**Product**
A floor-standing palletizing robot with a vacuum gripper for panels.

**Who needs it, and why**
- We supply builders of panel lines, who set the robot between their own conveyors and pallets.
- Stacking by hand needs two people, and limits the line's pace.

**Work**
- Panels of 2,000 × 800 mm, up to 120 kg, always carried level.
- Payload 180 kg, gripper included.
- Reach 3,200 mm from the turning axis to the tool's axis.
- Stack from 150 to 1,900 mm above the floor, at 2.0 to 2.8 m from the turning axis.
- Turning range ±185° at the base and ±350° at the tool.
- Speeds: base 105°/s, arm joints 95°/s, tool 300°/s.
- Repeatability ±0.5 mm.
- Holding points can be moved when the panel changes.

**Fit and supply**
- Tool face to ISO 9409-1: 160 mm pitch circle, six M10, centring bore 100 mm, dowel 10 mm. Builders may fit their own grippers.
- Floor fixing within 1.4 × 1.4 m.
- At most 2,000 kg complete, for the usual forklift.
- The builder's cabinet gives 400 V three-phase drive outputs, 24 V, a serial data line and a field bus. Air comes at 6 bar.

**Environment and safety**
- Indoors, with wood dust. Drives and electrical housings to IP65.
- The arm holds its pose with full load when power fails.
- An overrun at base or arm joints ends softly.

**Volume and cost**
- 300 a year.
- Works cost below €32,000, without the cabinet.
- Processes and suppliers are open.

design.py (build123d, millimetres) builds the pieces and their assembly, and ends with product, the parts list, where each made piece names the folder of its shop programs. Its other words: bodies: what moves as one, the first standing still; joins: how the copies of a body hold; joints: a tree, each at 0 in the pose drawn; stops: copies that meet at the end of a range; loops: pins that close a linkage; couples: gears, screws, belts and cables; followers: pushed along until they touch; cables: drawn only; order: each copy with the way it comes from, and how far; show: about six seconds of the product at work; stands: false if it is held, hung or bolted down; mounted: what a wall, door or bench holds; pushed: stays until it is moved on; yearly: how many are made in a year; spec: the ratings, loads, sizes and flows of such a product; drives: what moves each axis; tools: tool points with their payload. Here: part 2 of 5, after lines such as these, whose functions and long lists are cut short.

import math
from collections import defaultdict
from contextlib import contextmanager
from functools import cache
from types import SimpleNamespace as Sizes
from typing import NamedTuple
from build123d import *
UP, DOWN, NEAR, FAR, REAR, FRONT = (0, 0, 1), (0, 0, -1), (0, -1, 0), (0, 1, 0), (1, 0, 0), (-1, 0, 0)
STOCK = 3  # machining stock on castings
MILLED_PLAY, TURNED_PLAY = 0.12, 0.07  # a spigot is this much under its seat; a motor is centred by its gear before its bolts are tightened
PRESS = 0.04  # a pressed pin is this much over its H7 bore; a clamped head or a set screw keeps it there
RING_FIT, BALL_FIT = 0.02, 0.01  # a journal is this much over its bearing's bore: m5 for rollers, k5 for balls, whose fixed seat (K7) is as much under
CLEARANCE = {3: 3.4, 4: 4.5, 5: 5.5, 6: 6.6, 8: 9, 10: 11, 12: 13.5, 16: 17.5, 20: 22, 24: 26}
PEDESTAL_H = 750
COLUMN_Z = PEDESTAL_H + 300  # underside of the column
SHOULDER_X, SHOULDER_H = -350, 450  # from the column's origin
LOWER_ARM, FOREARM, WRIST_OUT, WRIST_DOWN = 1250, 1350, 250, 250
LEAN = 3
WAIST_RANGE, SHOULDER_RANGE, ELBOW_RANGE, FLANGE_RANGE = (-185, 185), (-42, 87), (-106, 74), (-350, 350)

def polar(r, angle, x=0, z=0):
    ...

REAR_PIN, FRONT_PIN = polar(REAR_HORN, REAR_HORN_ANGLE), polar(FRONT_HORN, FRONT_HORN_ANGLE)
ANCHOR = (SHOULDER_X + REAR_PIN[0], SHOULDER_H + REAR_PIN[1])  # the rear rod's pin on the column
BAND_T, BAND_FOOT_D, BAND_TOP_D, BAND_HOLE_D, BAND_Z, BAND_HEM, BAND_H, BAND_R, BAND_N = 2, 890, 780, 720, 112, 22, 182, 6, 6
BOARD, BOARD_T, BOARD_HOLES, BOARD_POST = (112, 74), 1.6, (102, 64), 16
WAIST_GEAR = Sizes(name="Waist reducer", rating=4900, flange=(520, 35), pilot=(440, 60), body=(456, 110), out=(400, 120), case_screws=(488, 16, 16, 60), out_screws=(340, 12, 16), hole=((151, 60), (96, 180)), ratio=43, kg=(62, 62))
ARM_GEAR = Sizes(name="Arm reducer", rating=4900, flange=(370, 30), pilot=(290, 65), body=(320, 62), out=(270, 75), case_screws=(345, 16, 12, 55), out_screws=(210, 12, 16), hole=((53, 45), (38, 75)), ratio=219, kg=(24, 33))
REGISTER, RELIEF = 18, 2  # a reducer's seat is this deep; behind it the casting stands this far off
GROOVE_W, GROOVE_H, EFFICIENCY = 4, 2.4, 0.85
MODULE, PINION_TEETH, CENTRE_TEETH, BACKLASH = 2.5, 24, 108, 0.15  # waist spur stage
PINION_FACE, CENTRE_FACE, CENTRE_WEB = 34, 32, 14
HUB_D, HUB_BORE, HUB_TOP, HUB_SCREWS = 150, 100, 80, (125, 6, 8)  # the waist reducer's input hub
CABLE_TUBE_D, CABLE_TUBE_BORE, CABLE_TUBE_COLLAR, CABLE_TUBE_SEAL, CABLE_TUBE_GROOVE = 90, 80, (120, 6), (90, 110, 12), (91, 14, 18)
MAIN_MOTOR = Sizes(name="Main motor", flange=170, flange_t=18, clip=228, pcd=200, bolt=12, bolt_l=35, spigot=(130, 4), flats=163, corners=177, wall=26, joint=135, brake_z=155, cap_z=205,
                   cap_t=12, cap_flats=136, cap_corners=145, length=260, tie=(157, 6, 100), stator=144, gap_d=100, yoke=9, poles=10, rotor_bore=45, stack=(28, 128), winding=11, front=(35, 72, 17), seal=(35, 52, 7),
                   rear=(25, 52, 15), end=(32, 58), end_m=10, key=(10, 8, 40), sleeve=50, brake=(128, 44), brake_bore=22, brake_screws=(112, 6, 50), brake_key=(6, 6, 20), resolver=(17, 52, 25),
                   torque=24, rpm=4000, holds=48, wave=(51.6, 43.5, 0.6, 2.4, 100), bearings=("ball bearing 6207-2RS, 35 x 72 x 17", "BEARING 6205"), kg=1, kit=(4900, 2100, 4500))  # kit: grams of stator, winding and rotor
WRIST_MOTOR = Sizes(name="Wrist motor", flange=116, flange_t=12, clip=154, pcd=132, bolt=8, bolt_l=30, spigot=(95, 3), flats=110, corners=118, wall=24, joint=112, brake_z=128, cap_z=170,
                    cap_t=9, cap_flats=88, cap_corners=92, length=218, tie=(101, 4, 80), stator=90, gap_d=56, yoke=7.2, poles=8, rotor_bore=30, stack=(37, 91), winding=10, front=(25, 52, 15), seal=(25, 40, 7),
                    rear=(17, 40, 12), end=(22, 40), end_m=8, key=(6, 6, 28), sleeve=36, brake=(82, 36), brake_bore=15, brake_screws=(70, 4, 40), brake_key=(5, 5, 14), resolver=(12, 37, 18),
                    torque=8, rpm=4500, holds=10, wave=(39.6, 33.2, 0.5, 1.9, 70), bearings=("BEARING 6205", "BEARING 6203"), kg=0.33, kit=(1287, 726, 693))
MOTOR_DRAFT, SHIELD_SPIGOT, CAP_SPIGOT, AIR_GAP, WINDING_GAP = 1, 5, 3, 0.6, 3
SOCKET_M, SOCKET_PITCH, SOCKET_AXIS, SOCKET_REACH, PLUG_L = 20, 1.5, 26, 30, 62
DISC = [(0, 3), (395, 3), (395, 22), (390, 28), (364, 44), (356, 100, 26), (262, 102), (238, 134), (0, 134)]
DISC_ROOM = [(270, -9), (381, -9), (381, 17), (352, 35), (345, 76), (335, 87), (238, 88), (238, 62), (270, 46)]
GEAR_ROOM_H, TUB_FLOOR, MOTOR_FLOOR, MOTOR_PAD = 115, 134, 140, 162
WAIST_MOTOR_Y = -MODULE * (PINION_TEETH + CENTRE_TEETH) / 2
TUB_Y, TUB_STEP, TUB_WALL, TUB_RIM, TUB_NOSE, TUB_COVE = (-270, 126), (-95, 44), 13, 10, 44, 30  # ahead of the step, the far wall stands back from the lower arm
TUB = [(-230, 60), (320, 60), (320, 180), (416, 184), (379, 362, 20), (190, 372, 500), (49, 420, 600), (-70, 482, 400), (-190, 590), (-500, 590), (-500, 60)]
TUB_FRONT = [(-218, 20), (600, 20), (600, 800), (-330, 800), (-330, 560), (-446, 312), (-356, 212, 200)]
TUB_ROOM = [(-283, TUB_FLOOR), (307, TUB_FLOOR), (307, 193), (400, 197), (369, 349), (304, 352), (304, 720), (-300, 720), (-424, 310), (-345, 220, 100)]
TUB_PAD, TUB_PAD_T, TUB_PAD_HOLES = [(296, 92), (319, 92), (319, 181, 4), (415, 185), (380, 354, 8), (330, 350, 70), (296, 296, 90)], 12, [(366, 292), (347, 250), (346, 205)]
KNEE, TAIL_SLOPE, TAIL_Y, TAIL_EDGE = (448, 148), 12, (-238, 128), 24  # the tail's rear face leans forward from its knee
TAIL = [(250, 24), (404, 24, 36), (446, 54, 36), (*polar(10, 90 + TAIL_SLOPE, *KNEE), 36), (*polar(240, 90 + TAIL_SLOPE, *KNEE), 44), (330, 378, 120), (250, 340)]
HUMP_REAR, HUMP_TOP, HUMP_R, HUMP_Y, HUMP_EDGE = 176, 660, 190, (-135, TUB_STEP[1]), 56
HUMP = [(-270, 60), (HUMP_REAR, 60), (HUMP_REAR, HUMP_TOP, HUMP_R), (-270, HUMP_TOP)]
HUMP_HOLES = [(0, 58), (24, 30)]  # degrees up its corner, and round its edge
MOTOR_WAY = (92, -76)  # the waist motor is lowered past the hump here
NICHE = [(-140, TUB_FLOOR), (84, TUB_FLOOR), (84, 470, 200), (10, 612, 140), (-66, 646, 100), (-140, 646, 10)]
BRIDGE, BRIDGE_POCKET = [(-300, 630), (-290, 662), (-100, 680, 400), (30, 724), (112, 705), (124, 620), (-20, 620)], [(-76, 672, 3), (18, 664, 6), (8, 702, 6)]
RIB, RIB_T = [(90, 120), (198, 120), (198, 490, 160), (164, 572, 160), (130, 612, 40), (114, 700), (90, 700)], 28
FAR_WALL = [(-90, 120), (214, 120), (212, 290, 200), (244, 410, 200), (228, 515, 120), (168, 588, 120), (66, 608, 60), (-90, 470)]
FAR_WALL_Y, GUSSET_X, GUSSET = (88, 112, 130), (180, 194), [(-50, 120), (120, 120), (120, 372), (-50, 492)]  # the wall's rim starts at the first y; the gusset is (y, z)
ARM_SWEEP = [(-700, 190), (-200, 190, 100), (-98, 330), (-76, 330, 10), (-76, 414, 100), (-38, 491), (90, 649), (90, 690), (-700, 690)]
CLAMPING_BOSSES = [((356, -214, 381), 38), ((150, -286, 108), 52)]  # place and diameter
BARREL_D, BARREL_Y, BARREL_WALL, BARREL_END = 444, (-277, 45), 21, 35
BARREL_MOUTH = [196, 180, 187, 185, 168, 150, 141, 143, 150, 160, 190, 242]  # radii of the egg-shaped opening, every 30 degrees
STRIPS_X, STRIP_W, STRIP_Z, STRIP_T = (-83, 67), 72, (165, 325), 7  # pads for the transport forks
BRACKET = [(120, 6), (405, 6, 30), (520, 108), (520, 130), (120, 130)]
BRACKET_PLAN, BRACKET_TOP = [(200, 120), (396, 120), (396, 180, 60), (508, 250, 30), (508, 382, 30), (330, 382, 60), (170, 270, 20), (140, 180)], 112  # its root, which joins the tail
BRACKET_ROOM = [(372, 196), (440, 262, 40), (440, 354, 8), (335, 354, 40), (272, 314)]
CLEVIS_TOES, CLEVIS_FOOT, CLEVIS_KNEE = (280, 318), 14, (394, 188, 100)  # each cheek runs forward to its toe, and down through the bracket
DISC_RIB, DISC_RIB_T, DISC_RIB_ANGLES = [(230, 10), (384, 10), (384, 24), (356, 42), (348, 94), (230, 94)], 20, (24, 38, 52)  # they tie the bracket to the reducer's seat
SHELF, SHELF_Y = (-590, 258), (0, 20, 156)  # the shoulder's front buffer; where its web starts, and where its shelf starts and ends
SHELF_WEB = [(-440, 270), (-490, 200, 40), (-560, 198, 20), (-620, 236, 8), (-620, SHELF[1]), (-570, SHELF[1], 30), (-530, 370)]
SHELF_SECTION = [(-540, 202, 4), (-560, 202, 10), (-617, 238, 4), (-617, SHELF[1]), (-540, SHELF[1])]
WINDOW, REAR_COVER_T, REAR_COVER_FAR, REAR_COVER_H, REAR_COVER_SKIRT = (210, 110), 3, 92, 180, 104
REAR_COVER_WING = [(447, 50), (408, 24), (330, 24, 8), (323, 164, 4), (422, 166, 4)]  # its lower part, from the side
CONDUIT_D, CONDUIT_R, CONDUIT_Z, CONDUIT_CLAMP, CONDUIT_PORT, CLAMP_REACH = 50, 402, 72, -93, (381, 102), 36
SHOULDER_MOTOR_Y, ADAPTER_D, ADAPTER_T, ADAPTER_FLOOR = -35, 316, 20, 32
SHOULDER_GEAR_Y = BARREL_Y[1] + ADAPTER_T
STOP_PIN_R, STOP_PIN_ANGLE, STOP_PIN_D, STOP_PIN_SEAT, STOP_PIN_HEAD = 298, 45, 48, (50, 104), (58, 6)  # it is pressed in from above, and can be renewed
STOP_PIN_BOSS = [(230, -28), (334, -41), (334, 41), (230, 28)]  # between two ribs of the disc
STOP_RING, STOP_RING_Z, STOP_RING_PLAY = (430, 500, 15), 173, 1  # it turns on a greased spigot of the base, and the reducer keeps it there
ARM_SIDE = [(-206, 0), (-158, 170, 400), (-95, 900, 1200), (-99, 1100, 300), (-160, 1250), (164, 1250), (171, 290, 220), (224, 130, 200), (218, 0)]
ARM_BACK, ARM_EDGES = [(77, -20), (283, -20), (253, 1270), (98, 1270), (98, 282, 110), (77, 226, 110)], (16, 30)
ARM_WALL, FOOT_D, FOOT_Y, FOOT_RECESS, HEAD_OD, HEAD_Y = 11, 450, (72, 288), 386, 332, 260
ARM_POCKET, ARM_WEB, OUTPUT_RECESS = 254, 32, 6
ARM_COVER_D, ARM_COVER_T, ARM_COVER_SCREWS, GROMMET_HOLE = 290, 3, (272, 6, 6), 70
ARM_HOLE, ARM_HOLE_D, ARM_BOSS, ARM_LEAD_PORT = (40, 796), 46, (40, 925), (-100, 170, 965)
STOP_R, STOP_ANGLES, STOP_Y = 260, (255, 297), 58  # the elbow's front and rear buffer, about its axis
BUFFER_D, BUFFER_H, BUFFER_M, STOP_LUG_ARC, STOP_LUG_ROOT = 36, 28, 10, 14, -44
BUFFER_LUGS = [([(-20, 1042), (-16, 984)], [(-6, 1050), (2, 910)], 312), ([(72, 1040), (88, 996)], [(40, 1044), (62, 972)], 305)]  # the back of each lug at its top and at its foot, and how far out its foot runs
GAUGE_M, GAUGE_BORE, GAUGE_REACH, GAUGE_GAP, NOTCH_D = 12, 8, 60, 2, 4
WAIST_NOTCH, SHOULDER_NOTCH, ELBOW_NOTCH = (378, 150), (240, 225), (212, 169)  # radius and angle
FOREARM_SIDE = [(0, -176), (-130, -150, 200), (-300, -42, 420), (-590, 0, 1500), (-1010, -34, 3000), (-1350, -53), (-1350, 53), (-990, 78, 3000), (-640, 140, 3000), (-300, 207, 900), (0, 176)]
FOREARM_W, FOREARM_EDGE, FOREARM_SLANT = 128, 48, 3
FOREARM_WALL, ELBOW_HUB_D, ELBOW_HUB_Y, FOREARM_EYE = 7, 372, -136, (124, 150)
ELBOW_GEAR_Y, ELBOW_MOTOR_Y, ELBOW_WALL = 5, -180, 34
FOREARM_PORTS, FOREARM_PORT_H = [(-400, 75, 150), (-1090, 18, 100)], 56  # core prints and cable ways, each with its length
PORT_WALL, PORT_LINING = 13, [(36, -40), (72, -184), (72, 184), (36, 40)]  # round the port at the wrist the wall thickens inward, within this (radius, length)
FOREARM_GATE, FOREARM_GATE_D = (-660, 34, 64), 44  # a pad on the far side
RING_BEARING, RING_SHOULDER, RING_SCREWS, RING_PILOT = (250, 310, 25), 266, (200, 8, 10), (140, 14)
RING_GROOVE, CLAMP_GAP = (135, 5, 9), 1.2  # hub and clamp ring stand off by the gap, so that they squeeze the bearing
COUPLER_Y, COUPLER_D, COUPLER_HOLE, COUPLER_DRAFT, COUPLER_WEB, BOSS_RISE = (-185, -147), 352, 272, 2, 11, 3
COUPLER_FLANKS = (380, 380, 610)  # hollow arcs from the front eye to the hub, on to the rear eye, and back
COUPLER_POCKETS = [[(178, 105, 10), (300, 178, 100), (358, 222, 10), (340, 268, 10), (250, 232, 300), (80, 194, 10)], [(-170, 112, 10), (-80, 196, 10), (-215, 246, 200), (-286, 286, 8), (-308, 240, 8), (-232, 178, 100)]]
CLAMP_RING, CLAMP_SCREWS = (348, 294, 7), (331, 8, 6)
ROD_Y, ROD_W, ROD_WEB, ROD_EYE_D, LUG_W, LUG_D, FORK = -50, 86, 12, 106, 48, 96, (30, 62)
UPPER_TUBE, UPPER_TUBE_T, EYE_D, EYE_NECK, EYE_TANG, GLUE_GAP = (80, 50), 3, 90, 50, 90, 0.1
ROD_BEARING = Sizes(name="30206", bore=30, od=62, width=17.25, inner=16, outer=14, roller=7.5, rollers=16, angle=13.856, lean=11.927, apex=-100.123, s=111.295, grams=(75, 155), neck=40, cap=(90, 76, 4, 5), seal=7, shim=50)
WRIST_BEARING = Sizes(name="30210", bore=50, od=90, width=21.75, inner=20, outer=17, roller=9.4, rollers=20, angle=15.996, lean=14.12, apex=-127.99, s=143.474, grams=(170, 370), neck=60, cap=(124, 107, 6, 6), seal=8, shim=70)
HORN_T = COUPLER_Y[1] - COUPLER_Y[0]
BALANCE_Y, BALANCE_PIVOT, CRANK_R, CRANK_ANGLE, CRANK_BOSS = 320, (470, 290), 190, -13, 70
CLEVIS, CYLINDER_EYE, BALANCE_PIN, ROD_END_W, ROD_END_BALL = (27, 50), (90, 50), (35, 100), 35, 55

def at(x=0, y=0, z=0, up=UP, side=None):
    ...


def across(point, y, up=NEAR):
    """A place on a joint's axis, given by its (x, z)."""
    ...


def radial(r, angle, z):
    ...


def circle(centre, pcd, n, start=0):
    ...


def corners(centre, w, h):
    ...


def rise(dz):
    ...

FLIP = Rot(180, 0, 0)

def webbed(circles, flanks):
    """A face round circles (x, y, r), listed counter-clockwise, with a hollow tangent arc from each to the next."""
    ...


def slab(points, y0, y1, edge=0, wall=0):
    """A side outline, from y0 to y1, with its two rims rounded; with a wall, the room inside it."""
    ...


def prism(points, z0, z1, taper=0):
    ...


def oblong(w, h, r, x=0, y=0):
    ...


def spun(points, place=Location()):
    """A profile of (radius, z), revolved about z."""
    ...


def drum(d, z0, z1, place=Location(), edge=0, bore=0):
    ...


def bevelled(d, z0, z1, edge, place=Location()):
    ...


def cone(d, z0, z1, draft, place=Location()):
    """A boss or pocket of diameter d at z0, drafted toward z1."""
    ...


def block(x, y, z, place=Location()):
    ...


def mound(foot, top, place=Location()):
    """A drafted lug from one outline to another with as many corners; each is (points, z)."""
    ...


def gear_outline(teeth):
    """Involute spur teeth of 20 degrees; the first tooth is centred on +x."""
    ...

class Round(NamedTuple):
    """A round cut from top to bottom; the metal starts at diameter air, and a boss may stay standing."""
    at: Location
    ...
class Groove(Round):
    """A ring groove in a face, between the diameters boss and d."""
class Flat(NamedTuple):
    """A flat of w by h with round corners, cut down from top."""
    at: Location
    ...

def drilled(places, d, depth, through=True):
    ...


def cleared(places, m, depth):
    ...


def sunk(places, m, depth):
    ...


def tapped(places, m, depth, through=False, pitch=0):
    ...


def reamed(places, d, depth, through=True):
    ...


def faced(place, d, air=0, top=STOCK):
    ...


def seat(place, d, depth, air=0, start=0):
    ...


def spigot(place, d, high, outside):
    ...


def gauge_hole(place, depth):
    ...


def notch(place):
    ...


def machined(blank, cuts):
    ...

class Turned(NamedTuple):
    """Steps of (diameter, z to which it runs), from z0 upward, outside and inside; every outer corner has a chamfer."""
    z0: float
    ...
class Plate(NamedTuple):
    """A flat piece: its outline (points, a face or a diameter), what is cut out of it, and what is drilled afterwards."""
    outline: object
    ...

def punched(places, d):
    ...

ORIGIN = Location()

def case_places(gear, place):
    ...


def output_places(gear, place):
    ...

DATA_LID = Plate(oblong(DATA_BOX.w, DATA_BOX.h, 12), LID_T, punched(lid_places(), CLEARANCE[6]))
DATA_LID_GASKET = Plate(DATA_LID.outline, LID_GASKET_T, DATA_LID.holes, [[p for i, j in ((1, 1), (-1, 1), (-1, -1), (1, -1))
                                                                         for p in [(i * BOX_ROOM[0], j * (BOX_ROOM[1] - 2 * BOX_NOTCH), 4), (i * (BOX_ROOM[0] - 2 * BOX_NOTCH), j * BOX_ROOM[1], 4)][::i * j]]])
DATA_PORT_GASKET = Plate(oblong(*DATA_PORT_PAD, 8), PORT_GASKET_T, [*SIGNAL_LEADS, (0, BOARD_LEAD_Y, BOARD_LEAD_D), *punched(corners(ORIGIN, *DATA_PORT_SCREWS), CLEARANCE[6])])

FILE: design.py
def make_data_junction_lid():
    return DATA_LID.part()


def make_data_lid_gasket():
    return DATA_LID_GASKET.part()


def make_data_port_gasket():
    return DATA_PORT_GASKET.part()


def make_resolver_board():
    return Plate(oblong(*BOARD, 3), BOARD_T, punched(corners(ORIGIN, *BOARD_HOLES), 3.2)).part()


# ---- Servo motor
def octagon(flats, corners, r=5):
    a, b = flats / 2, corners / math.sqrt(2) - flats / 2
    return [(x, y, r) for x, y in ((a, -b), (a, b), (b, a), (-b, a), (-a, b), (-a, -b), (-b, -a), (b, -a))]


def drafted(m, z):
    """How much narrower the motor's body is at z."""
    return 2 * (z - m.flange_t) * math.tan(math.radians(MOTOR_DRAFT))


def motor_body(m, z0, z1):
    return prism(octagon(m.flats - drafted(m, z0), m.corners - drafted(m, z0)), z0, z1, MOTOR_DRAFT)


def motor_bolts(m, place):
    return circle(place, m.pcd, 4, 45)


def tie_places(m, z):
    return circle(rise(z), m.tie[0], 4, 45)


def brake_places(m, z):
    return circle(rise(z), m.brake_screws[0], 3, 60)


def socket_places(m):
    """The power socket on the brake housing, and the signal socket on the cap."""
    power, signal = (m.brake_z + m.cap_z) / 2, m.cap_z + m.cap_t + 19
    return at((m.flats - drafted(m, power)) / 2 + 0.3, 0, power, REAR, NEAR), at(m.cap_flats / 2 - 0.1, 0, signal, REAR, NEAR)


def flange_ring(m):
    """The bore of the O-ring in the flange's face."""
    return m.spigot[0] + 7


def lead_way(m):
    """The radius at which the winding's leads pass the shield."""
    return m.brake[0] / 2 - 6


def winding_room(m, face, beyond):
    """A ring groove round a bearing's boss, where the winding's end stands so far beyond that face."""
    return [Groove(face, m.stator - 10, 0, -beyond - WINDING_GAP, boss=m.gap_d + 2 - 2 * WINDING_GAP)] if beyond > 0 else []


def thermistor_way(m):
    """The radius at which the thermistor's lead enters the cap."""
    return m.cap_flats / 2 - 19


def housing_casting(m):
    with BuildPart() as housing:
        add(prism(octagon(m.flange, m.clip), -m.spigot[1] - STOCK, m.flange_t, MOTOR_DRAFT))
        add(motor_body(m, m.flange_t, m.joint + STOCK))
        add(cone(m.stator - 9, m.joint + STOCK, m.wall + STOCK, 1.5), mode=Mode.SUBTRACT)
    return housing.part


def housing_cuts(m):
    rear = rise(m.joint)
    step = [Round(ORIGIN, m.stator - 5, m.stack[0], m.wall + STOCK, m.stator - 16)] if m.stack[0] > m.wall + STOCK else []
    return [faced(rear, m.corners + 20, m.stator - 12), seat(rear, m.stator + MILLED_PLAY, m.joint - m.stack[0], m.stator - 16), *step, faced(rise(m.wall), m.stator - 5),
            *winding_room(m, rise(m.wall), m.wall - m.stack[0] + m.winding), seat(rise(m.wall), m.front[1] - BALL_FIT, m.front[2]), *tapped(tie_places(m, m.joint), m.tie[1], 3.5 * m.tie[1] + 2),
            faced(FLIP * rise(m.spigot[1]), m.clip + 20), spigot(FLIP, m.spigot[0] - MILLED_PLAY, m.spigot[1], m.clip + 20), seat(FLIP * rise(m.spigot[1]), m.seal[1], m.spigot[1] + m.wall - m.front[2] + 1),
            Groove(FLIP, flange_ring(m) + 2 * GROOVE_W, 0, -GROOVE_H, boss=flange_ring(m)), *cleared(motor_bolts(m, FLIP), m.bolt, m.flange_t)]


def shield_casting(m):
    low = m.joint - SHIELD_SPIGOT - STOCK
    with BuildPart() as shield:
        add(motor_body(m, low, m.cap_z + STOCK))
        add(cone(m.brake[0] - 1, m.cap_z + STOCK, m.brake_z + STOCK, 1.5), mode=Mode.SUBTRACT)
    return shield.part


def shield_cuts(m):
    front, rear = rise(m.joint - SHIELD_SPIGOT) * FLIP, rise(m.cap_z)
    return [faced(front, m.corners + 20), spigot(rise(m.joint) * FLIP, m.stator, SHIELD_SPIGOT, m.corners + 20), seat(front, m.rear[1] + 0.03, m.rear[2] + m.wave[3]),
            Round(front, m.rear[1] - 8, -m.rear[2] - m.wave[3], m.joint - SHIELD_SPIGOT - m.brake_z - 1), *winding_room(m, front, m.stack[1] + m.winding - m.joint + SHIELD_SPIGOT),
            faced(rear, m.corners + 20, m.brake[0] - 4), seat(rear, m.brake[0] + 5, m.cap_z - m.brake_z - STOCK, m.brake[0] - 5), faced(rise(m.brake_z), m.brake[0] + 5),
            *cleared(tie_places(m, m.cap_z), m.tie[1], m.cap_z - m.joint), *tapped(brake_places(m, m.brake_z), m.brake_screws[1], m.brake_z - m.joint + SHIELD_SPIGOT, True),
            *drilled([Pos(lead_way(m), 0, m.brake_z)], 9, m.brake_z - m.joint + SHIELD_SPIGOT), *tapped(socket_places(m)[:1], SOCKET_M, 15, True, SOCKET_PITCH)]


def cap_casting(m):
    low, step = m.cap_z - CAP_SPIGOT - STOCK, m.cap_z + m.cap_t
    with BuildPart() as cap:
        add(prism(octagon(m.cap_flats, m.cap_corners), step, m.length, MOTOR_DRAFT))
        fillet(cap.edges().group_by(Axis.Z)[-1], 3)
        add(motor_body(m, low, step))
        add(cone(0.27 * m.cap_flats, m.length, m.length + 3, 30))
        add(cone(m.cap_flats - 20, low, step - STOCK, 3), mode=Mode.SUBTRACT)
        if m is MAIN_MOTOR:  # cored round the resolver's boss
            inner, outer = m.resolver[1] / 2 + 7, m.cap_flats / 2 - 11
            add(spun([(inner, step - STOCK - 1), (outer, step - STOCK - 1), (outer - 1.5, m.length - 9, 5), (inner + 1.5, m.length - 9, 5)]), mode=Mode.SUBTRACT)
    return cap.part


def cap_cuts(m):
    boss, socket = rise(m.cap_z + m.cap_t) * FLIP, socket_places(m)[1]
    return [faced(rise(m.cap_z - CAP_SPIGOT) * FLIP, m.corners + 20, m.cap_flats - 22), spigot(rise(m.cap_z) * FLIP, m.brake[0] + 5 - MILLED_PLAY, CAP_SPIGOT, m.corners + 20),
            faced(boss, m.resolver[1] + 22), seat(boss, m.resolver[1], m.resolver[2]), Round(boss, m.resolver[1] - 8, -m.resolver[2], -m.resolver[2] - 5),
            *cleared([p * FLIP for p in tie_places(m, m.cap_z)], m.tie[1], m.cap_t), *tapped([socket], SOCKET_M, 12, m is MAIN_MOTOR, SOCKET_PITCH), *drilled([socket], 8, (m.cap_flats - m.resolver[1]) / 2 + 5, False),
            *drilled([boss * Pos(thermistor_way(m), 0, 0)] * (m is WRIST_MOTOR), 5, socket.position.Z - boss.position.Z, False)]  # the main motor's cap is cored there


def key_places(m):
    """The floor of the keyways for the input gear and for the brake, with the key's sizes."""
    return [(at(d / 2 - 0.6 * key[1], 0, z, REAR, UP), key) for d, z, key in ((m.end[0], -m.end[1] / 2, m.key), (m.brake_bore, m.brake_z + m.brake_key[2] / 2 + 2, m.brake_key))]


def motor_shaft(m):
    rear, step = m.joint - SHIELD_SPIGOT, m.cap_z + m.cap_t
    return Turned(-m.end[1], [(m.end[0] - 0.02, 0), (m.front[0] + BALL_FIT, m.wall), (m.rotor_bore + 4, m.stack[0]), (m.rotor_bore - 0.04, m.stack[1]), (m.rear[0] + 6, rear), (m.rear[0] + BALL_FIT, rear + m.rear[2] + 2),
                              (m.brake_bore - 0.04, step), (m.resolver[0] - 0.04, step + m.resolver[2])],
                  cuts=[*(Flat(p, key[2], key[0], key[1], key[0] / 2) for p, key in key_places(m)), *tapped([rise(-m.end[1]) * FLIP], m.end_m, 28)], chamfer=0.5)


def make_main_motor_housing():
    return machined(housing_casting(MAIN_MOTOR), housing_cuts(MAIN_MOTOR))


def make_main_motor_shield():
    return machined(shield_casting(MAIN_MOTOR), shield_cuts(MAIN_MOTOR))


def make_main_motor_cap():
    return machined(cap_casting(MAIN_MOTOR), cap_cuts(MAIN_MOTOR))


def make_main_motor_shaft():
    return motor_shaft(MAIN_MOTOR).part()


def make_wrist_motor_housing():
    return machined(housing_casting(WRIST_MOTOR), housing_cuts(WRIST_MOTOR))


def make_wrist_motor_shield():
    return machined(shield_casting(WRIST_MOTOR), shield_cuts(WRIST_MOTOR))


def make_wrist_motor_cap():
    return machined(cap_casting(WRIST_MOTOR), cap_cuts(WRIST_MOTOR))


def make_wrist_motor_shaft():
    return motor_shaft(WRIST_MOTOR).part()


# ---- Waist gearing
PINION_L = MAIN_MOTOR.end[1] + 2
PINION = Turned(-PINION_L, [(MODULE * (PINION_TEETH + 2), PINION_FACE - PINION_L), (46, 0)], [(MAIN_MOTOR.end[0], 0)], chamfer=0.5)
CENTRE_GEAR = Turned(-4, [(MODULE * (CENTRE_TEETH + 2), CENTRE_FACE - 4)], [(HUB_D, 0), (HUB_BORE, CENTRE_WEB), (230, CENTRE_FACE - 4)], cleared(circle(rise(CENTRE_WEB), *HUB_SCREWS[:2]), HUB_SCREWS[2], CENTRE_WEB), chamfer=0.5)
CABLE_TUBE_L = CABLE_TUBE_COLLAR[1] + WAIST_GEAR.out[1] + MOTOR_FLOOR + 5
CABLE_TUBE = Turned(0, [(CABLE_TUBE_COLLAR[0] - 0.3, CABLE_TUBE_COLLAR[1] - 0.2), (WAIST_GEAR.hole[1][0] - TURNED_PLAY, 26), (CABLE_TUBE_D, CABLE_TUBE_L)], [(CABLE_TUBE_BORE, CABLE_TUBE_L)], grooves=[CABLE_TUBE_GROOVE])


def keyway_top(bore, key):
    return bore / 2 + 0.4 * key[1] + 0.2


def keyway(bore, key, z0, z1):
    return block((0, keyway_top(bore, key)), (-key[0] / 2, key[0] / 2), (z0, z1))


def toothed(blank, teeth, z0, z1):
    with BuildPart() as gaps:
        with BuildSketch(Plane.XY.offset(z0)):
            Circle(MODULE * (teeth + 4) / 2)
            add(gear_outline(teeth), mode=Mode.SUBTRACT)
        extrude(amount=z1 - z0)
    with BuildPart() as gear:
        add(blank.part())
        add(gaps.part, mode=Mode.SUBTRACT)
    return gear.part


def make_waist_pinion():
    with BuildPart() as pinion:
        add(toothed(PINION, PINION_TEETH, -PINION_L, PINION_FACE - PINION_L))
        add(keyway(MAIN_MOTOR.end[0], MAIN_MOTOR.key, -PINION_L, 0), mode=Mode.SUBTRACT)
    return pinion.part


def make_centre_gear():
    return toothed(CENTRE_GEAR, CENTRE_TEETH, CENTRE_GEAR.z0, CENTRE_GEAR.z0 + CENTRE_FACE)


def make_cable_tube():
    return CABLE_TUBE.part()


# ---- Column
def cored_seat(d, deep):
    """The cast wall of a reducer's seat as (radius, depth), from outside to its floor."""
    return [(d / 2 - STOCK, -9), (d / 2 - STOCK, REGISTER - STOCK - RELIEF), (d / 2 + RELIEF, REGISTER), (d / 2 + RELIEF, deep, 6)]


SHOULDER_AXIS = across((SHOULDER_X, SHOULDER_H), 0, FAR)
WAIST_MOTOR_SEAT = Pos(0, WAIST_MOTOR_Y, MOTOR_FLOOR)
REAR_FACE_W = REAR_COVER_FAR - TAIL_Y[0] - REAR_COVER_T
REAR_FACE = Pos(KNEE[0], REAR_COVER_FAR - REAR_FACE_W / 2, KNEE[1]) * Rot(0, -TAIL_SLOPE, 0) * at(up=REAR)  # x across, y up the slope
CONDUIT_OUTLET = across(CONDUIT_PORT, TAIL_Y[0])
SHOULDER_BUFFERS = [across(SHELF, 128, UP), across((-1, 540), 128, UP) * Rot(0, -51, 0)]
WAIST_PLUGS = [Pos(-40, 66, TUB_FLOOR), Pos(125, -168, TUB_FLOOR)]
WAIST_GAUGE = Pos(*polar(*WAIST_NOTCH), PEDESTAL_H + BAND_Z + BAND_H - COLUMN_Z + GAUGE_GAP + GAUGE_REACH)
SHOULDER_GAUGE = across(polar(*SHOULDER_NOTCH, SHOULDER_X, SHOULDER_H), SHELF_Y[0])
CLEVIS_SCREW = across(BALANCE_PIVOT, BALANCE_Y + sum(CLEVIS) / 2, UP) * rise(46)
STOP_PIN_AT = Pos(*polar(STOP_PIN_R, STOP_PIN_ANGLE), BRACKET_TOP)
STRIP_BOLTS = [at(x, TUB_Y[0] - STRIP_T, STRIP_Z[0], NEAR) for x in STRIPS_X]
CLAMP_PLACE = radial(CONDUIT_R - CLAMP_REACH, CONDUIT_CLAMP, CONDUIT_Z)
ANCHOR_SCREW = across(ANCHOR, ROD_Y, UP) * rise(LUG_D / 2)
TIE_HOLES = [Pos(HUMP_REAR - HUMP_R, HUMP_Y[0] + HUMP_EDGE, HUMP_TOP - HUMP_R) * Rot(0, -up, 0) * Pos(HUMP_R - HUMP_EDGE, 0, 0) * radial(HUMP_EDGE, -side, 0) for up, side in HUMP_HOLES]
TIE_HOLES += [across(p, TUB_Y[0] - TUB_PAD_T) for p in TUB_PAD_HOLES]


def ear(root, r, angle, x, z):
    """The outline of a lug that carries a gauge cartridge or its notch at radius r."""
    return [(*polar(across_it, angle + 90, *polar(along, angle, x, z)), *corner) for along, across_it, *corner in ((root, -24), (r + 17, -16, 14), (r + 17, 16, 14), (root, 24))]


def rear_cover_places(dz=0):
    return corners(REAR_FACE * Pos(12, REAR_COVER_H / 2 + 5, dz), REAR_FACE_W - 56, REAR_COVER_H - 40)


def pad(points, y, high):
    """A pad on a wall that faces the near side, with sloping flanks."""
    return prism(points, -1, high, 35).moved(at(0, y, 0, NEAR))


def barrel(wall):
    """From the egg-shaped mouth to the round flange; with a wall, the room inside."""
    y0, y1 = (BARREL_Y[0] - 1, BARREL_Y[1] - BARREL_END) if wall else (BARREL_Y[0], BARREL_Y[1] + STOCK)
    rings = []
    for k, share in enumerate((0, 0.5, 0.85, 1)):
        radii = [(r + BARREL_WALL) * (1 - share) + BARREL_D / 2 * share - wall for r in BARREL_MOUTH]
        points = [polar(r, 30 * j, SHOULDER_X, SHOULDER_H) for j, r in enumerate(radii)]
        rings.append(Wire([Edge.make_spline([Vector(x, y0 + (y1 - y0) * k / 3, z) for x, z in points[9:] + points[:9]], periodic=True, parameters=list(range(13)))]))
    return Solid.make_loft(rings)


def column_tub():
    """The open tub round the waist motor, with its tail, which holds the harness."""
    near, far = TUB_Y
    with BuildPart() as room:
        add(slab(TUB_ROOM, near + TUB_WALL, far - TUB_WALL, TUB_NOSE - TUB_WALL))
        add(block((-600, TUB_STEP[0] + TUB_WALL), (TUB_STEP[1] - TUB_WALL, far), (0, 800)), mode=Mode.SUBTRACT)
        add(block((-100, 100), (near + TUB_WALL, 0), (TUB_FLOOR, 200)))  # square beside the motor's flange
    with BuildPart() as tub:
        add(slab(TUB, near, far, TUB_RIM))
        add(slab(TUB_FRONT, near, 300, TUB_NOSE), mode=Mode.INTERSECT)
        add(block((-600, TUB_STEP[0]), (TUB_STEP[1], 300), (0, 800)), mode=Mode.SUBTRACT)
        add(slab(TAIL, *TAIL_Y, TAIL_EDGE))
        add(pad(TUB_PAD, near, TUB_PAD_T))
        for x in STRIPS_X:
            add(pad([(x - STRIP_W / 2, 90), (x + STRIP_W / 2, 90), (x + STRIP_W / 2, STRIP_Z[1] + 36, 32), (x - STRIP_W / 2, STRIP_Z[1] + 36, 32)], near, STRIP_T))
        add(room.part, mode=Mode.SUBTRACT)
    return tub.part

def column_hump():
    """The hollow hump behind the waist motor, with the bridge and the rib that carry the rear rod's anchor."""
    with BuildPart() as room:
        add(slab(HUMP, *HUMP_Y, HUMP_EDGE, TUB_WALL))
        add(block((-600, MOTOR_WAY[0] + TUB_WALL), (-300, MOTOR_WAY[1] + TUB_WALL), (0, 800)), mode=Mode.SUBTRACT)
        add(slab(NICHE, MOTOR_WAY[1] - 1, MOTOR_WAY[1] + TUB_WALL + 1))
    with BuildPart() as hump:
        add(slab(HUMP, *HUMP_Y, HUMP_EDGE))
        add(prism([(-600, -300), (MOTOR_WAY[0], -300), (*MOTOR_WAY, 8), (-600, MOTOR_WAY[1])], 0, 800), mode=Mode.SUBTRACT)
        add(slab(BRIDGE, ROD_Y - LUG_W / 2 + 2, ROD_Y + LUG_W / 2 - 2, 6))
        for way in (-1, 1):
            add(slab(BRIDGE_POCKET, *sorted((ROD_Y + way * 7, ROD_Y + way * LUG_W / 2))), mode=Mode.SUBTRACT)
        add(bevelled(LUG_D, -LUG_W / 2, LUG_W / 2, 1, across(ANCHOR, ROD_Y)))
        add(slab(RIB, ROD_Y - RIB_T / 2, ROD_Y + RIB_T / 2, 10))
        add(prism(GUSSET, *GUSSET_X).moved(at(up=REAR)))
        add(room.part, mode=Mode.SUBTRACT)
        add(prism(oblong(84, 130, 30, -16, TUB_FLOOR + 70), 100, 220).moved(at(up=REAR)), mode=Mode.SUBTRACT)  # for the harness
        add(slab(oblong(110, 180, 30, 0, TUB_FLOOR + 50), 0, 60), mode=Mode.SUBTRACT)  # over the cable tube
        add(block((-600, 600), (-300, 300), (0, TUB_FLOOR - 8)), mode=Mode.SUBTRACT)
    return hump.part


@cache
def column_casting():
    with BuildPart() as bracket:
        add(prism(BRACKET_PLAN, 0, BRACKET_TOP))
        fillet(bracket.edges().group_by(Axis.Z)[-1], 10)
        add(slab(BRACKET, 100, 400), mode=Mode.INTERSECT)
        add(prism(BRACKET_ROOM, 0, 96), mode=Mode.SUBTRACT)
    with BuildPart() as hood:
        add(barrel(0))
        fillet(hood.edges().sort_by(Axis.Y)[0], 9)
    with BuildPart() as far_wall:
        add(slab(FAR_WALL, FAR_WALL_Y[0], FAR_WALL_Y[2], 6))
        add(slab(FAR_WALL, 0, FAR_WALL_Y[1] + TUB_WALL, wall=TUB_WALL), mode=Mode.SUBTRACT)
        add([block((-200, 40), (0, FAR_WALL_Y[1]), (0, 800)), block((0, GUSSET_X[1]), (0, FAR_WALL_Y[1]), (0, 200))], mode=Mode.SUBTRACT)
    with BuildPart() as cove:
        add(prism([(TUB_Y[0] + 4, 90), (TUB_Y[0] + 4, 170), (TUB_Y[0] - 1, 102, TUB_COVE), (TUB_Y[0] - 70, 96), (TUB_Y[0] - 70, 90)], -260, 260).moved(at(up=REAR)))
        add(cone(2 * 350, 88, 160, 52), mode=Mode.INTERSECT)
    with BuildPart() as tail_room:
        add(slab(TAIL, *TAIL_Y, TAIL_EDGE, TUB_WALL))
        add([block((0, 278), (-300, 300), (0, 800)), spun(DISC)], mode=Mode.SUBTRACT)
    with BuildPart() as column:
        add(column_tub())
        add(far_wall.part)
        add(slab(ARM_SWEEP, BARREL_Y[1] + 7, 300), mode=Mode.SUBTRACT)
        add(column_hump())
        add(spun(DISC))
        add(cove.part)
        for top, d in CLAMPING_BOSSES:
            add(cone(d + 12, -30, 0, 11, Pos(*top)))
        add(tail_room.part, mode=Mode.SUBTRACT)
        add(drum(WAIST_GEAR.flange[0] + 12, -STOCK, 10))
        add(prism(oblong(MOTOR_PAD, MOTOR_PAD, 9), TUB_FLOOR - MOTOR_FLOOR - 5, STOCK).moved(WAIST_MOTOR_SEAT))
        add(bracket.part)
        for toe, (y0, y1) in zip(CLEVIS_TOES, ((BALANCE_Y - CLEVIS[1], BALANCE_Y - CLEVIS[0]), (BALANCE_Y + CLEVIS[0], BALANCE_Y + CLEVIS[1] - 1))):
            add(slab([(toe, CLEVIS_FOOT), (400, CLEVIS_FOOT), (478, 100), (BALANCE_PIVOT[0] + 46, BALANCE_PIVOT[1] + 46, 45), (BALANCE_PIVOT[0] - 44, BALANCE_PIVOT[1] + 46, 45), CLEVIS_KNEE, (toe, BRACKET_TOP - 2)], y0, y1))
        add(drum(64, -10, STOCK, across(BALANCE_PIVOT, BALANCE_Y + CLEVIS[1], FAR)))
        add(hood.part)
        add(slab(SHELF_WEB, SHELF_Y[0], BARREL_Y[1] - 1))
        add(slab(SHELF_SECTION, *SHELF_Y[1:]))
        add(drum(50, -30, 0, SHOULDER_BUFFERS[1]))
        add(drum(36, -20, 0, CLAMP_PLACE))
        add(barrel(BARREL_WALL), mode=Mode.SUBTRACT)
        add(spun([(0, -9), *cored_seat(ADAPTER_D, 60), (0, 60)], SHOULDER_AXIS * rise(BARREL_Y[1]) * FLIP), mode=Mode.SUBTRACT)
        add(spun(DISC_ROOM), mode=Mode.SUBTRACT)
        add([slab(DISC_RIB, -DISC_RIB_T / 2, DISC_RIB_T / 2).moved(Rot(0, 0, angle)) for angle in DISC_RIB_ANGLES])
        add(prism(STOP_PIN_BOSS, DISC_RIB[0][1], DISC_RIB[-1][1]).moved(Rot(0, 0, STOP_PIN_ANGLE)))
        add(drum(STOP_PIN_SEAT[0] - 2 * STOCK, -BRACKET_TOP, 9, STOP_PIN_AT), mode=Mode.SUBTRACT)
        add(drum(28, STOCK - WAIST_GAUGE.position.Z, 0, WAIST_GAUGE))
        add(spun([(0, -9), *cored_seat(WAIST_GEAR.pilot[0], GEAR_ROOM_H), (0, GEAR_ROOM_H)]), mode=Mode.SUBTRACT)
        add(drum(CABLE_TUBE_D + 6, 0, MOTOR_FLOOR), mode=Mode.SUBTRACT)
        add(drum(80, -40, 9, WAIST_MOTOR_SEAT), mode=Mode.SUBTRACT)
        add(prism(oblong(*WINDOW, 20, 12, REAR_COVER_H / 2 + 5), -20, 5).moved(REAR_FACE), mode=Mode.SUBTRACT)
        add(prism(oblong(90, 154, 30), 130, 290).moved(across((SHOULDER_X, SHOULDER_H), -158, UP) * Rot(0, 142, 0)), mode=Mode.SUBTRACT)  # the shoulder motor's leads
        add(drum(GROMMET_HOLE + 10, -TUB_WALL - 8, 1, CONDUIT_OUTLET), mode=Mode.SUBTRACT)
    return column.part


BARREL_FACE = SHOULDER_AXIS * rise(BARREL_Y[1])
COLUMN_CUTS = [
    faced(FLIP, WAIST_GEAR.flange[0] + 18, WAIST_GEAR.pilot[0] - 8), seat(FLIP, WAIST_GEAR.pilot[0], REGISTER, WAIST_GEAR.pilot[0] - 8),
    seat(rise(GEAR_ROOM_H) * FLIP, CABLE_TUBE_SEAL[1], CABLE_TUBE_SEAL[2], CABLE_TUBE_D), *tapped(case_places(WAIST_GEAR, FLIP), WAIST_GEAR.case_screws[2], 30),
    Flat(WAIST_MOTOR_SEAT, MOTOR_PAD + 2, MOTOR_PAD + 2), seat(WAIST_MOTOR_SEAT, MAIN_MOTOR.spigot[0], MAIN_MOTOR.spigot[1] + 1, 78), *tapped(motor_bolts(MAIN_MOTOR, WAIST_MOTOR_SEAT), MAIN_MOTOR.bolt, 15),
    faced(BARREL_FACE, BARREL_D + 14, ADAPTER_D - 8), seat(BARREL_FACE, ADAPTER_D, REGISTER, ADAPTER_D - 8), *tapped(case_places(ARM_GEAR, BARREL_FACE), ARM_GEAR.case_screws[2], BARREL_END, True),
    faced(across(BALANCE_PIVOT, BALANCE_Y + CLEVIS[1], FAR), 70), *reamed([across(BALANCE_PIVOT, BALANCE_Y + CLEVIS[1], FAR)], BALANCE_PIN[0], 2 * CLEVIS[1]),
    *reamed([across(ANCHOR, ROD_Y - LUG_W / 2)], ROD_BEARING.neck, LUG_W), *tapped([ANCHOR_SCREW, CLEVIS_SCREW], 10, 32, True), *reamed([STOP_PIN_AT], *STOP_PIN_SEAT),
    *tapped(SHOULDER_BUFFERS, BUFFER_M, 18), *tapped(WAIST_PLUGS, 16, 22, True, 1.5), *gauge_hole(SHOULDER_GAUGE, 46), *gauge_hole(WAIST_GAUGE, 54), *tapped([CLAMP_PLACE], 10, 26, True),
    *tapped(STRIP_BOLTS + [p * Pos(0, STRIP_Z[1] - STRIP_Z[0], 0) for p in STRIP_BOLTS], 16, 22, True), *tapped(rear_cover_places(), 6, TUB_WALL + 1, True), *tapped(TIE_HOLES, 8, TUB_WALL - 1)]


def make_column():
    return machined(column_casting(), COLUMN_CUTS)


STOP_PIN = Turned(PEDESTAL_H + STOP_RING_Z - COLUMN_Z - BRACKET_TOP, [(STOP_PIN_D, -STOP_PIN_SEAT[1]), (STOP_PIN_SEAT[0] + PRESS, 0), STOP_PIN_HEAD])


def make_stop_pin():
    return STOP_PIN.part()


# Rear cover: a panel on the sloping face, a skirt below its knee, and a wing that runs down the near side and round the conduit's outlet
REAR_COVER_PANEL = Plate([(-REAR_FACE_W / 2, 0), (REAR_FACE_W / 2, 0), (REAR_FACE_W / 2, REAR_COVER_H, 6), (-REAR_FACE_W / 2, REAR_COVER_H)], REAR_COVER_T, punched([REAR_FACE.inverse() * p for p in rear_cover_places()], CLEARANCE[6]))
WING_BEND, SKIRT_BEND = ((-REAR_FACE_W / 2, REAR_COVER_H), (-REAR_FACE_W / 2, 4)), ((-REAR_FACE_W / 2, 0), (REAR_FACE_W / 2, 0))


def on_wing(x, z, *corner):
    """A point of the column's side, as (down the wing's bend, out from it)."""
    _, up, out = (REAR_FACE.inverse() * Pos(x, 0, z)).position
    return (REAR_COVER_H - up, -out - REAR_COVER_T, *corner)


WING = Plate([(0, 0), (REAR_COVER_H, 0), on_wing(KNEE[0] - 1, KNEE[1] - 16), *(on_wing(*p) for p in REAR_COVER_WING), (0, on_wing(*REAR_COVER_WING[-1])[1], 4)], REAR_COVER_T, [(*on_wing(*CONDUIT_PORT), GROMMET_HOLE)])
SKIRT = Plate([(0, 0), (REAR_FACE_W, 0), (REAR_FACE_W, REAR_COVER_SKIRT, 6), (0, REAR_COVER_SKIRT)], REAR_COVER_T)
REAR_COVER_FLAPS = [(*SKIRT_BEND, TAIL_SLOPE, SKIRT), (*WING_BEND, 90, WING)]


def flap_place(a, b):
    """Where a flap lies before it is bent: x along its bend from a, y out from the panel."""
    return Plane((*a, 0), x_dir=Vector(b) - Vector(a), z_dir=DOWN).location


def make_rear_cover():
    t = REAR_COVER_T
    with BuildPart() as cover:
        add(REAR_COVER_PANEL.part())
        for a, b, angle, flap in REAR_COVER_FLAPS:
            hinge, long = Axis((*a, -t), Vector(b) - Vector(a)), math.dist(a, b)
            revolve(flap_place(a, b) * at(long / 2, 0, -t / 2, FAR) * Face.make_rect(long, t), hinge, angle)
            add(flap.part().moved(flap_place(a, b) * rise(-t)).rotate(hinge, angle))
    return cover.part


# ---- Shoulder motor flange: z = 0 is the motor's seat, +z runs to the reducer
ADAPTER_L = SHOULDER_GEAR_Y - SHOULDER_MOTOR_Y
SHOULDER_PLUGS = [Pos(0, way * 122, 0) * FLIP for way in (-1, 1)]
MOTOR_ADAPTER = Turned(0, [(ADAPTER_D - MILLED_PLAY, ADAPTER_L - ADAPTER_T), (ARM_GEAR.flange[0], ADAPTER_L)], [(MAIN_MOTOR.spigot[0], MAIN_MOTOR.spigot[1] + 1), (60, ADAPTER_FLOOR), (ARM_GEAR.pilot[0], ADAPTER_L)],
                       cleared(case_places(ARM_GEAR, rise(ADAPTER_L)), ARM_GEAR.case_screws[2], ADAPTER_T) + tapped(motor_bolts(MAIN_MOTOR, FLIP), MAIN_MOTOR.bolt, 20) + tapped(SHOULDER_PLUGS, 16, ADAPTER_FLOOR, True, 1.5))


def make_shoulder_motor_flange():
    return MOTOR_ADAPTER.part()


# ---- Lower arm: z runs from the shoulder to the elbow
FOOT_AXIS, HEAD_AXIS = at(up=FAR), at(0, 0, LOWER_ARM, FAR)
FOOT_SEAT_Y, HEAD_SEAT_Y = SHOULDER_GEAR_Y + ARM_GEAR.out[1], ELBOW_GEAR_Y + ARM_GEAR.out[1]
CRANK = polar(CRANK_R, CRANK_ANGLE)
CRANK_FACE = across(CRANK, BALANCE_Y - ROD_END_W / 2, FAR)
CRANK_SCREW = across(polar(CRANK_R + 44, CRANK_ANGLE), 266, UP) * Rot(0, 90 - CRANK_ANGLE, 0)
ELBOW_BUFFERS = [across(polar(STOP_R, angle, 0, LOWER_ARM), STOP_Y, UP) * Rot(0, 90 * way + 270 - angle, 0) for angle, way in zip(STOP_ANGLES, (-1, 1))]
ELBOW_LEAD_PORT, NOTCH_PAD = at(*ARM_LEAD_PORT, FRONT), across(polar(SHOULDER_NOTCH[0], SHOULDER_NOTCH[1] - LEAN), SHELF_Y[0] + GAUGE_REACH + GAUGE_GAP)
ELBOW_GAUGE = across(polar(ELBOW_NOTCH[0], ELBOW_NOTCH[1] - LEAN, 0, LOWER_ARM), STOP_Y + 10 + GAUGE_GAP + GAUGE_REACH, FAR)
ARM_ENDS = [(FOOT_AXIS, FOOT_SEAT_Y, FOOT_Y[1]), (HEAD_AXIS, HEAD_SEAT_Y, HEAD_Y)]


def arm_shaft(wall):
    """The box section between foot and head; with a wall, the room inside it."""
    middle = sum(FOOT_Y) / 2
    with BuildPart() as shaft:
        add(slab(ARM_SIDE, 0, 400, wall=wall))
        add(prism([(y + math.copysign(wall, middle - y), *rest) for y, *rest in ARM_BACK], -300, 300).moved(at(up=REAR)), mode=Mode.INTERSECT)
        for far, r in enumerate(ARM_EDGES):
            rims = [e for e in shaft.edges() if e.bounding_box().size.Z > 0.5 and (e.center().Y > middle) == far]
            chamfer(rims, 0.6 * (r - wall)) if wall else fillet(rims, r)
    return shaft.part


@cache
def lower_arm_casting():
    with BuildPart() as room:
        add(arm_shaft(ARM_WALL))
        add(drum(FOOT_RECESS + 2 * ARM_WALL + 6, 0, FOOT_SEAT_Y + ARM_WEB, FOOT_AXIS), mode=Mode.SUBTRACT)
        add(drum(ARM_GEAR.out[0] + 24, 0, HEAD_SEAT_Y + ARM_WEB, HEAD_AXIS), mode=Mode.SUBTRACT)
        for axis, _, back in ARM_ENDS:
            add(drum(ARM_COVER_D + 10, back - 26, back, axis), mode=Mode.SUBTRACT)
        add(drum(84, -CRANK_BOSS, 0, CRANK_FACE), mode=Mode.SUBTRACT)
    with BuildPart() as arm:
        add(arm_shaft(0))
        add(spun([(0, FOOT_Y[0]), (FOOT_D / 2 - 4, FOOT_Y[0]), (FOOT_D / 2, FOOT_Y[0] + 4), (FOOT_D / 2 - 4, FOOT_Y[1] - 1, 30), (146.5, FOOT_Y[1] - 1), (146, FOOT_Y[1] + STOCK), (0, FOOT_Y[1] + STOCK)], FOOT_AXIS))
        add(spun([(0, HEAD_SEAT_Y - OUTPUT_RECESS - STOCK), (HEAD_OD / 2 - 8, HEAD_SEAT_Y - OUTPUT_RECESS - STOCK), (HEAD_OD / 2, 104), (HEAD_OD / 2 - 1, HEAD_Y - 3, 12), (146.5, HEAD_Y - 3), (146, HEAD_Y + STOCK), (0, HEAD_Y + STOCK)], HEAD_AXIS))
        add(drum(84, -CRANK_BOSS, STOCK, CRANK_FACE, 3))
        for angle, (top, foot, reach) in zip(STOP_ANGLES, BUFFER_LUGS):
            lug = lambda back, inner, outer: [(*p, 6) for p in (polar(outer, angle, 0, LOWER_ARM), polar(inner, angle, 0, LOWER_ARM), *back)]
            add(mound((lug(foot, STOP_R - 58, reach), -104), (lug(top, STOP_R - 48, STOP_R + 26), 20 - STOP_Y), at(up=NEAR)))
        add(slab(ear(212, SHOULDER_NOTCH[0], SHOULDER_NOTCH[1] - LEAN, 0, 0), NOTCH_PAD.position.Y, FOOT_Y[0] + 14))
        add(slab(ear(140, ELBOW_NOTCH[0], ELBOW_NOTCH[1] - LEAN, 0, LOWER_ARM), 86, ELBOW_GAUGE.position.Y))
        add(spun([(0, -106), (44, -106), (32, -88, 6), (0, -88)], across(ARM_BOSS, 0)))
        add(room.part, mode=Mode.SUBTRACT)
        add(spun([(0, 0), (FOOT_RECESS / 2, 0), (FOOT_RECESS / 2, FOOT_SEAT_Y - OUTPUT_RECESS - STOCK - 4), (FOOT_RECESS / 2 - 4, FOOT_SEAT_Y - OUTPUT_RECESS - STOCK), (0, FOOT_SEAT_Y - OUTPUT_RECESS - STOCK)], FOOT_AXIS), mode=Mode.SUBTRACT)
        for axis, face, back in ARM_ENDS:
            add(drum(ARM_GEAR.out[0] - 8, 0, face - STOCK, axis), mode=Mode.SUBTRACT)
            add(drum(150, 0, back, axis), mode=Mode.SUBTRACT)
            add(drum(ARM_POCKET, face + ARM_WEB + STOCK, back + 9, axis), mode=Mode.SUBTRACT)
        add(bevelled(FOOT_D - 46, FOOT_SEAT_Y + ARM_WEB + 8, FOOT_Y[1] - 30, 10, FOOT_AXIS) - drum(84, -CRANK_BOSS, 0, CRANK_FACE), mode=Mode.SUBTRACT)
        add(drum(BALANCE_PIN[0] - 2 * STOCK, -CRANK_BOSS - 9, 9, CRANK_FACE), mode=Mode.SUBTRACT)
        add(bevelled(HEAD_OD - 36, HEAD_SEAT_Y + ARM_WEB + 8, HEAD_Y - 32, 8, HEAD_AXIS), mode=Mode.SUBTRACT)
        add(drum(ARM_HOLE_D, -125, -60, across(ARM_HOLE, 0)), mode=Mode.SUBTRACT)
        add(drum(ARM_HOLE_D, -30, 20, ELBOW_LEAD_PORT), mode=Mode.SUBTRACT)
    return arm.part


def arm_end_cuts(axis, face, back):
    rim, cover, heads = axis * rise(face - OUTPUT_RECESS) * FLIP, axis * rise(back), axis * rise(face + ARM_WEB)
    return [faced(rim, 340, ARM_GEAR.out[0] - 10), seat(rim, ARM_GEAR.out[0], OUTPUT_RECESS, 148), faced(cover, ARM_COVER_D + 4, ARM_POCKET - 2), faced(heads, ARM_POCKET - 17, 148),
            *cleared(output_places(ARM_GEAR, axis * rise(face) * FLIP), ARM_GEAR.out_screws[2], ARM_WEB), *tapped(circle(cover, *ARM_COVER_SCREWS[:2], 30), ARM_COVER_SCREWS[2], 14)]


ARM_CUTS = [*(c for end in ARM_ENDS for c in arm_end_cuts(*end)), faced(CRANK_FACE, 86), *reamed([CRANK_FACE], BALANCE_PIN[0], CRANK_BOSS, False), *tapped([CRANK_SCREW], 10, 32, True),
            *tapped(ELBOW_BUFFERS, BUFFER_M, 18), *gauge_hole(ELBOW_GAUGE, 44), notch(NOTCH_PAD)]
ARM_COVER = Plate(ARM_COVER_D, ARM_COVER_T, [(0, 0, GROMMET_HOLE), *punched(circle(ORIGIN, *ARM_COVER_SCREWS[:2], 30), CLEARANCE[ARM_COVER_SCREWS[2]])])


def make_lower_arm():
    return machined(lower_arm_casting(), ARM_CUTS)


def make_arm_cover():
    return ARM_COVER.part()


ELBOW_AXIS = at(up=FAR)
ELBOW_GEAR_SEAT, RING_SEAT = ELBOW_AXIS * rise(ELBOW_GEAR_Y), at(0, COUPLER_Y[1], 0, NEAR)
WRIST_EYE = across((-FOREARM, 0), FOREARM_EYE[1] / 2, FAR)
WRIST_SCREW = Pos(-FOREARM, 0, FOREARM_EYE[0] / 2)
ELBOW_PLUGS = [Pos(0, -86, 0) * Rot(0, a, 0) * rise(ELBOW_HUB_D / 2 + 2) for a in (10, 170)]
STOP_REACH = math.degrees(BUFFER_H / STOP_R) + 2  # the lugs meet the buffers 2 degrees past the range
STOP_LUGS = [(STOP_ANGLES[0] + LEAN - STOP_REACH - ELBOW_RANGE[1], -1), (STOP_ANGLES[1] + LEAN + STOP_REACH - ELBOW_RANGE[0], 1)]
GATE_PAD, RING_HOLES = at(*FOREARM_GATE, FAR), circle(RING_SEAT, *RING_SCREWS[:2], 22.5)  # these holes go through; their screws are set in thread sealant


def forearm_shaft(wall):
    return slab(FOREARM_SIDE, -FOREARM_W / 2, FOREARM_W / 2, FOREARM_EDGE, wall).rotate(Axis((-FOREARM, 0, 0), UP), -FOREARM_SLANT)


@cache
def forearm_casting():
    x, z, _ = FOREARM_PORTS[1]
    with BuildPart() as lining:
        add(spun(PORT_LINING, at(x, 0, z, REAR)).rotate(Axis((-FOREARM, 0, 0), UP), -FOREARM_SLANT))
        add(forearm_shaft(PORT_WALL), mode=Mode.SUBTRACT)
    with BuildPart() as room:
        add(forearm_shaft(FOREARM_WALL))
        add(lining.part, mode=Mode.SUBTRACT)
        add(drum(ELBOW_HUB_D - 6, -200, 100, ELBOW_AXIS), mode=Mode.SUBTRACT)
        add(drum(FOREARM_EYE[0] + 6, -200, 0, WRIST_EYE), mode=Mode.SUBTRACT)
    with BuildPart() as forearm:
        add(forearm_shaft(0))
        add(spun([(0, COUPLER_Y[1] - STOCK), (RING_SHOULDER / 2, COUPLER_Y[1] - STOCK), (RING_SHOULDER / 2 + 1, ELBOW_HUB_Y), (ELBOW_HUB_D / 2, ELBOW_HUB_Y, 14), (ELBOW_HUB_D / 2, ELBOW_GEAR_Y + STOCK), (0, ELBOW_GEAR_Y + STOCK)], ELBOW_AXIS))
        add(drum(FOREARM_EYE[0], -FOREARM_EYE[1], 0, WRIST_EYE, 6))
        for place in ELBOW_PLUGS:
            add(drum(32, -12, 0, place))
        add(drum(FOREARM_GATE_D, -12, FOREARM_EYE[1] / 2 + STOCK - FOREARM_GATE[1], GATE_PAD))
        add(room.part, mode=Mode.SUBTRACT)
        for angle, way in STOP_LUGS:
            lug = lambda inner, outer: [(*polar(r, angle + way * share * STOP_LUG_ARC), 4) for r, share in ((inner, 0), (outer, 0), (outer, 0.6), (inner, 1.2))]
            add(slab(lug(ELBOW_NOTCH[0] - 16, STOP_R + 16), -4, STOP_Y + 10))
            if way > 0:
                add(mound((lug(170, 196), -STOP_LUG_ROOT), (lug(170, STOP_R + 16), 4), at(up=NEAR)))
                add(slab(lug(170, ELBOW_NOTCH[0]), -4, 2))
        add(spun([(0, -200), (RING_PILOT[0] / 2 - STOCK, -200), (RING_PILOT[0] / 2 - STOCK, COUPLER_Y[1] + ELBOW_WALL), (154, COUPLER_Y[1] + ELBOW_WALL), (162, COUPLER_Y[1] + ELBOW_WALL + 8), (162, -50),
                  *((r, ELBOW_GEAR_Y - depth) for r, depth, *_ in cored_seat(ARM_GEAR.pilot[0], 40)[::-1]), (0, ELBOW_GEAR_Y + 9)], ELBOW_AXIS), mode=Mode.SUBTRACT)
        for x, z, long in FOREARM_PORTS:
            add(slab(oblong(long, FOREARM_PORT_H, 27, x, z), -20, 90), mode=Mode.SUBTRACT)
        add(drum(WRIST_BEARING.neck - 2 * STOCK, -200, 9, WRIST_EYE), mode=Mode.SUBTRACT)
    return forearm.part


FOREARM_CUTS = [faced(GATE_PAD, FOREARM_GATE_D + 4, top=FOREARM_EYE[1] / 2 + STOCK - FOREARM_GATE[1]), faced(ELBOW_GEAR_SEAT, ELBOW_HUB_D + 2, ARM_GEAR.pilot[0] - 8), seat(ELBOW_GEAR_SEAT, ARM_GEAR.pilot[0], REGISTER, ARM_GEAR.pilot[0] - 8), *tapped(case_places(ARM_GEAR, ELBOW_GEAR_SEAT), ARM_GEAR.case_screws[2], 29),
                *reamed([WRIST_EYE], WRIST_BEARING.neck, FOREARM_EYE[1]), *tapped([WRIST_SCREW], 10, 36, True),
                faced(RING_SEAT, RING_SHOULDER + 8, RING_PILOT[0] - 8), seat(RING_SEAT, RING_PILOT[0], RING_PILOT[1] + 2, RING_PILOT[0] - 8), *tapped(RING_HOLES, RING_SCREWS[2], ELBOW_WALL, True),
                *tapped(ELBOW_PLUGS, 16, 30, True, 1.5), notch(across(polar(*ELBOW_NOTCH), STOP_Y + 10, FAR))]


def make_forearm():
    return machined(forearm_casting(), FOREARM_CUTS)


# ---- Coupler, its hub and its clamp ring
RING_L = COUPLER_Y[1] - ELBOW_MOTOR_Y
COUPLER_HUB = Turned(0, [(RING_SHOULDER, RING_L - RING_BEARING[2]), (RING_BEARING[0] - TURNED_PLAY, RING_L - CLAMP_GAP), (RING_PILOT[0] - MILLED_PLAY, RING_L + RING_PILOT[1])], [(MAIN_MOTOR.spigot[0], MAIN_MOTOR.spigot[1] + 1), (60, RING_L + RING_PILOT[1])],
                     sunk(circle(FLIP, *RING_SCREWS[:2], 22.5), RING_SCREWS[2], RING_L) + tapped(motor_bolts(MAIN_MOTOR, FLIP), MAIN_MOTOR.bolt, RING_L, True),
                     [(RING_GROOVE[0], RING_L + RING_GROOVE[1], RING_L + RING_GROOVE[2])])
CLAMP = Turned(0, [(RING_BEARING[1] - 1, CLAMP_GAP), (CLAMP_RING[0], CLAMP_RING[2])], [(CLAMP_RING[1], CLAMP_RING[2])], sunk(circle(rise(CLAMP_RING[2]), *CLAMP_SCREWS[:2], 22.5), CLAMP_SCREWS[2], CLAMP_RING[2]), chamfer=0.5)
COUPLER_BACK = at(0, COUPLER_Y[1], 0, NEAR)

@cache
def coupler_casting():
    face = HORN_T - BOSS_RISE
    with BuildPart() as horns:
        with BuildSketch(Plane.XY.offset(-STOCK)):
            add(webbed([(*FRONT_PIN, EYE_D / 2 + 3), (0, 0, COUPLER_D / 2), (*REAR_PIN, ROD_EYE_D / 2 + 3)], COUPLER_FLANKS))
        extrude(amount=face + STOCK, taper=COUPLER_DRAFT)
        fillet(horns.edges().group_by(Axis.Z)[-1], 5)
        for pin, d in ((REAR_PIN, ROD_EYE_D - 10), (FRONT_PIN, 64)):
            add(cone(d, face, HORN_T + STOCK, 10, Pos(*pin, 0)))
        for pocket in COUPLER_POCKETS:
            add(prism(pocket, -STOCK, face - COUPLER_WEB, 3), mode=Mode.SUBTRACT)
        add(spun([(0, -9), (RING_BEARING[1] / 2 - STOCK, -9), (RING_BEARING[1] / 2 - STOCK - 1, RING_BEARING[2] - STOCK), (COUPLER_HOLE / 2 - STOCK - 1, RING_BEARING[2] - STOCK), (COUPLER_HOLE / 2 - STOCK, HORN_T), (0, HORN_T)]), mode=Mode.SUBTRACT)
    return horns.part.moved(COUPLER_BACK)


def coupler_cuts():
    back = COUPLER_BACK * FLIP
    return [Flat(back * Pos(35, -88, 0), 930, 570), seat(back, RING_BEARING[1] + TURNED_PLAY, RING_BEARING[2], COUPLER_HOLE - 10), Round(back, RING_BEARING[1] - 14, -RING_BEARING[2], -RING_BEARING[2] - 2, COUPLER_HOLE - 10),
            Round(back, COUPLER_HOLE, -RING_BEARING[2] - 2, -HORN_T, COUPLER_HOLE - 10), *tapped(circle(back, *CLAMP_SCREWS[:2], 22.5), CLAMP_SCREWS[2], 16),
            *reamed([across(REAR_PIN, COUPLER_Y[0]), across(FRONT_PIN, COUPLER_Y[1], FAR)], ROD_BEARING.bore, HORN_T), *(faced(across(pin, COUPLER_Y[0]), ROD_EYE_D) for pin in (REAR_PIN, FRONT_PIN))]


def make_coupler():
    return machined(coupler_casting(), coupler_cuts())


def make_coupler_hub():
    return COUPLER_HUB.part()


def make_clamp_ring():
    return CLAMP.part()


# ---- Rods. A rod's eye turns on a pair of taper rollers, set by the cap.
def cap_places(bearing, place):
    return circle(place, *bearing.cap[1:3], 180 / bearing.cap[2])
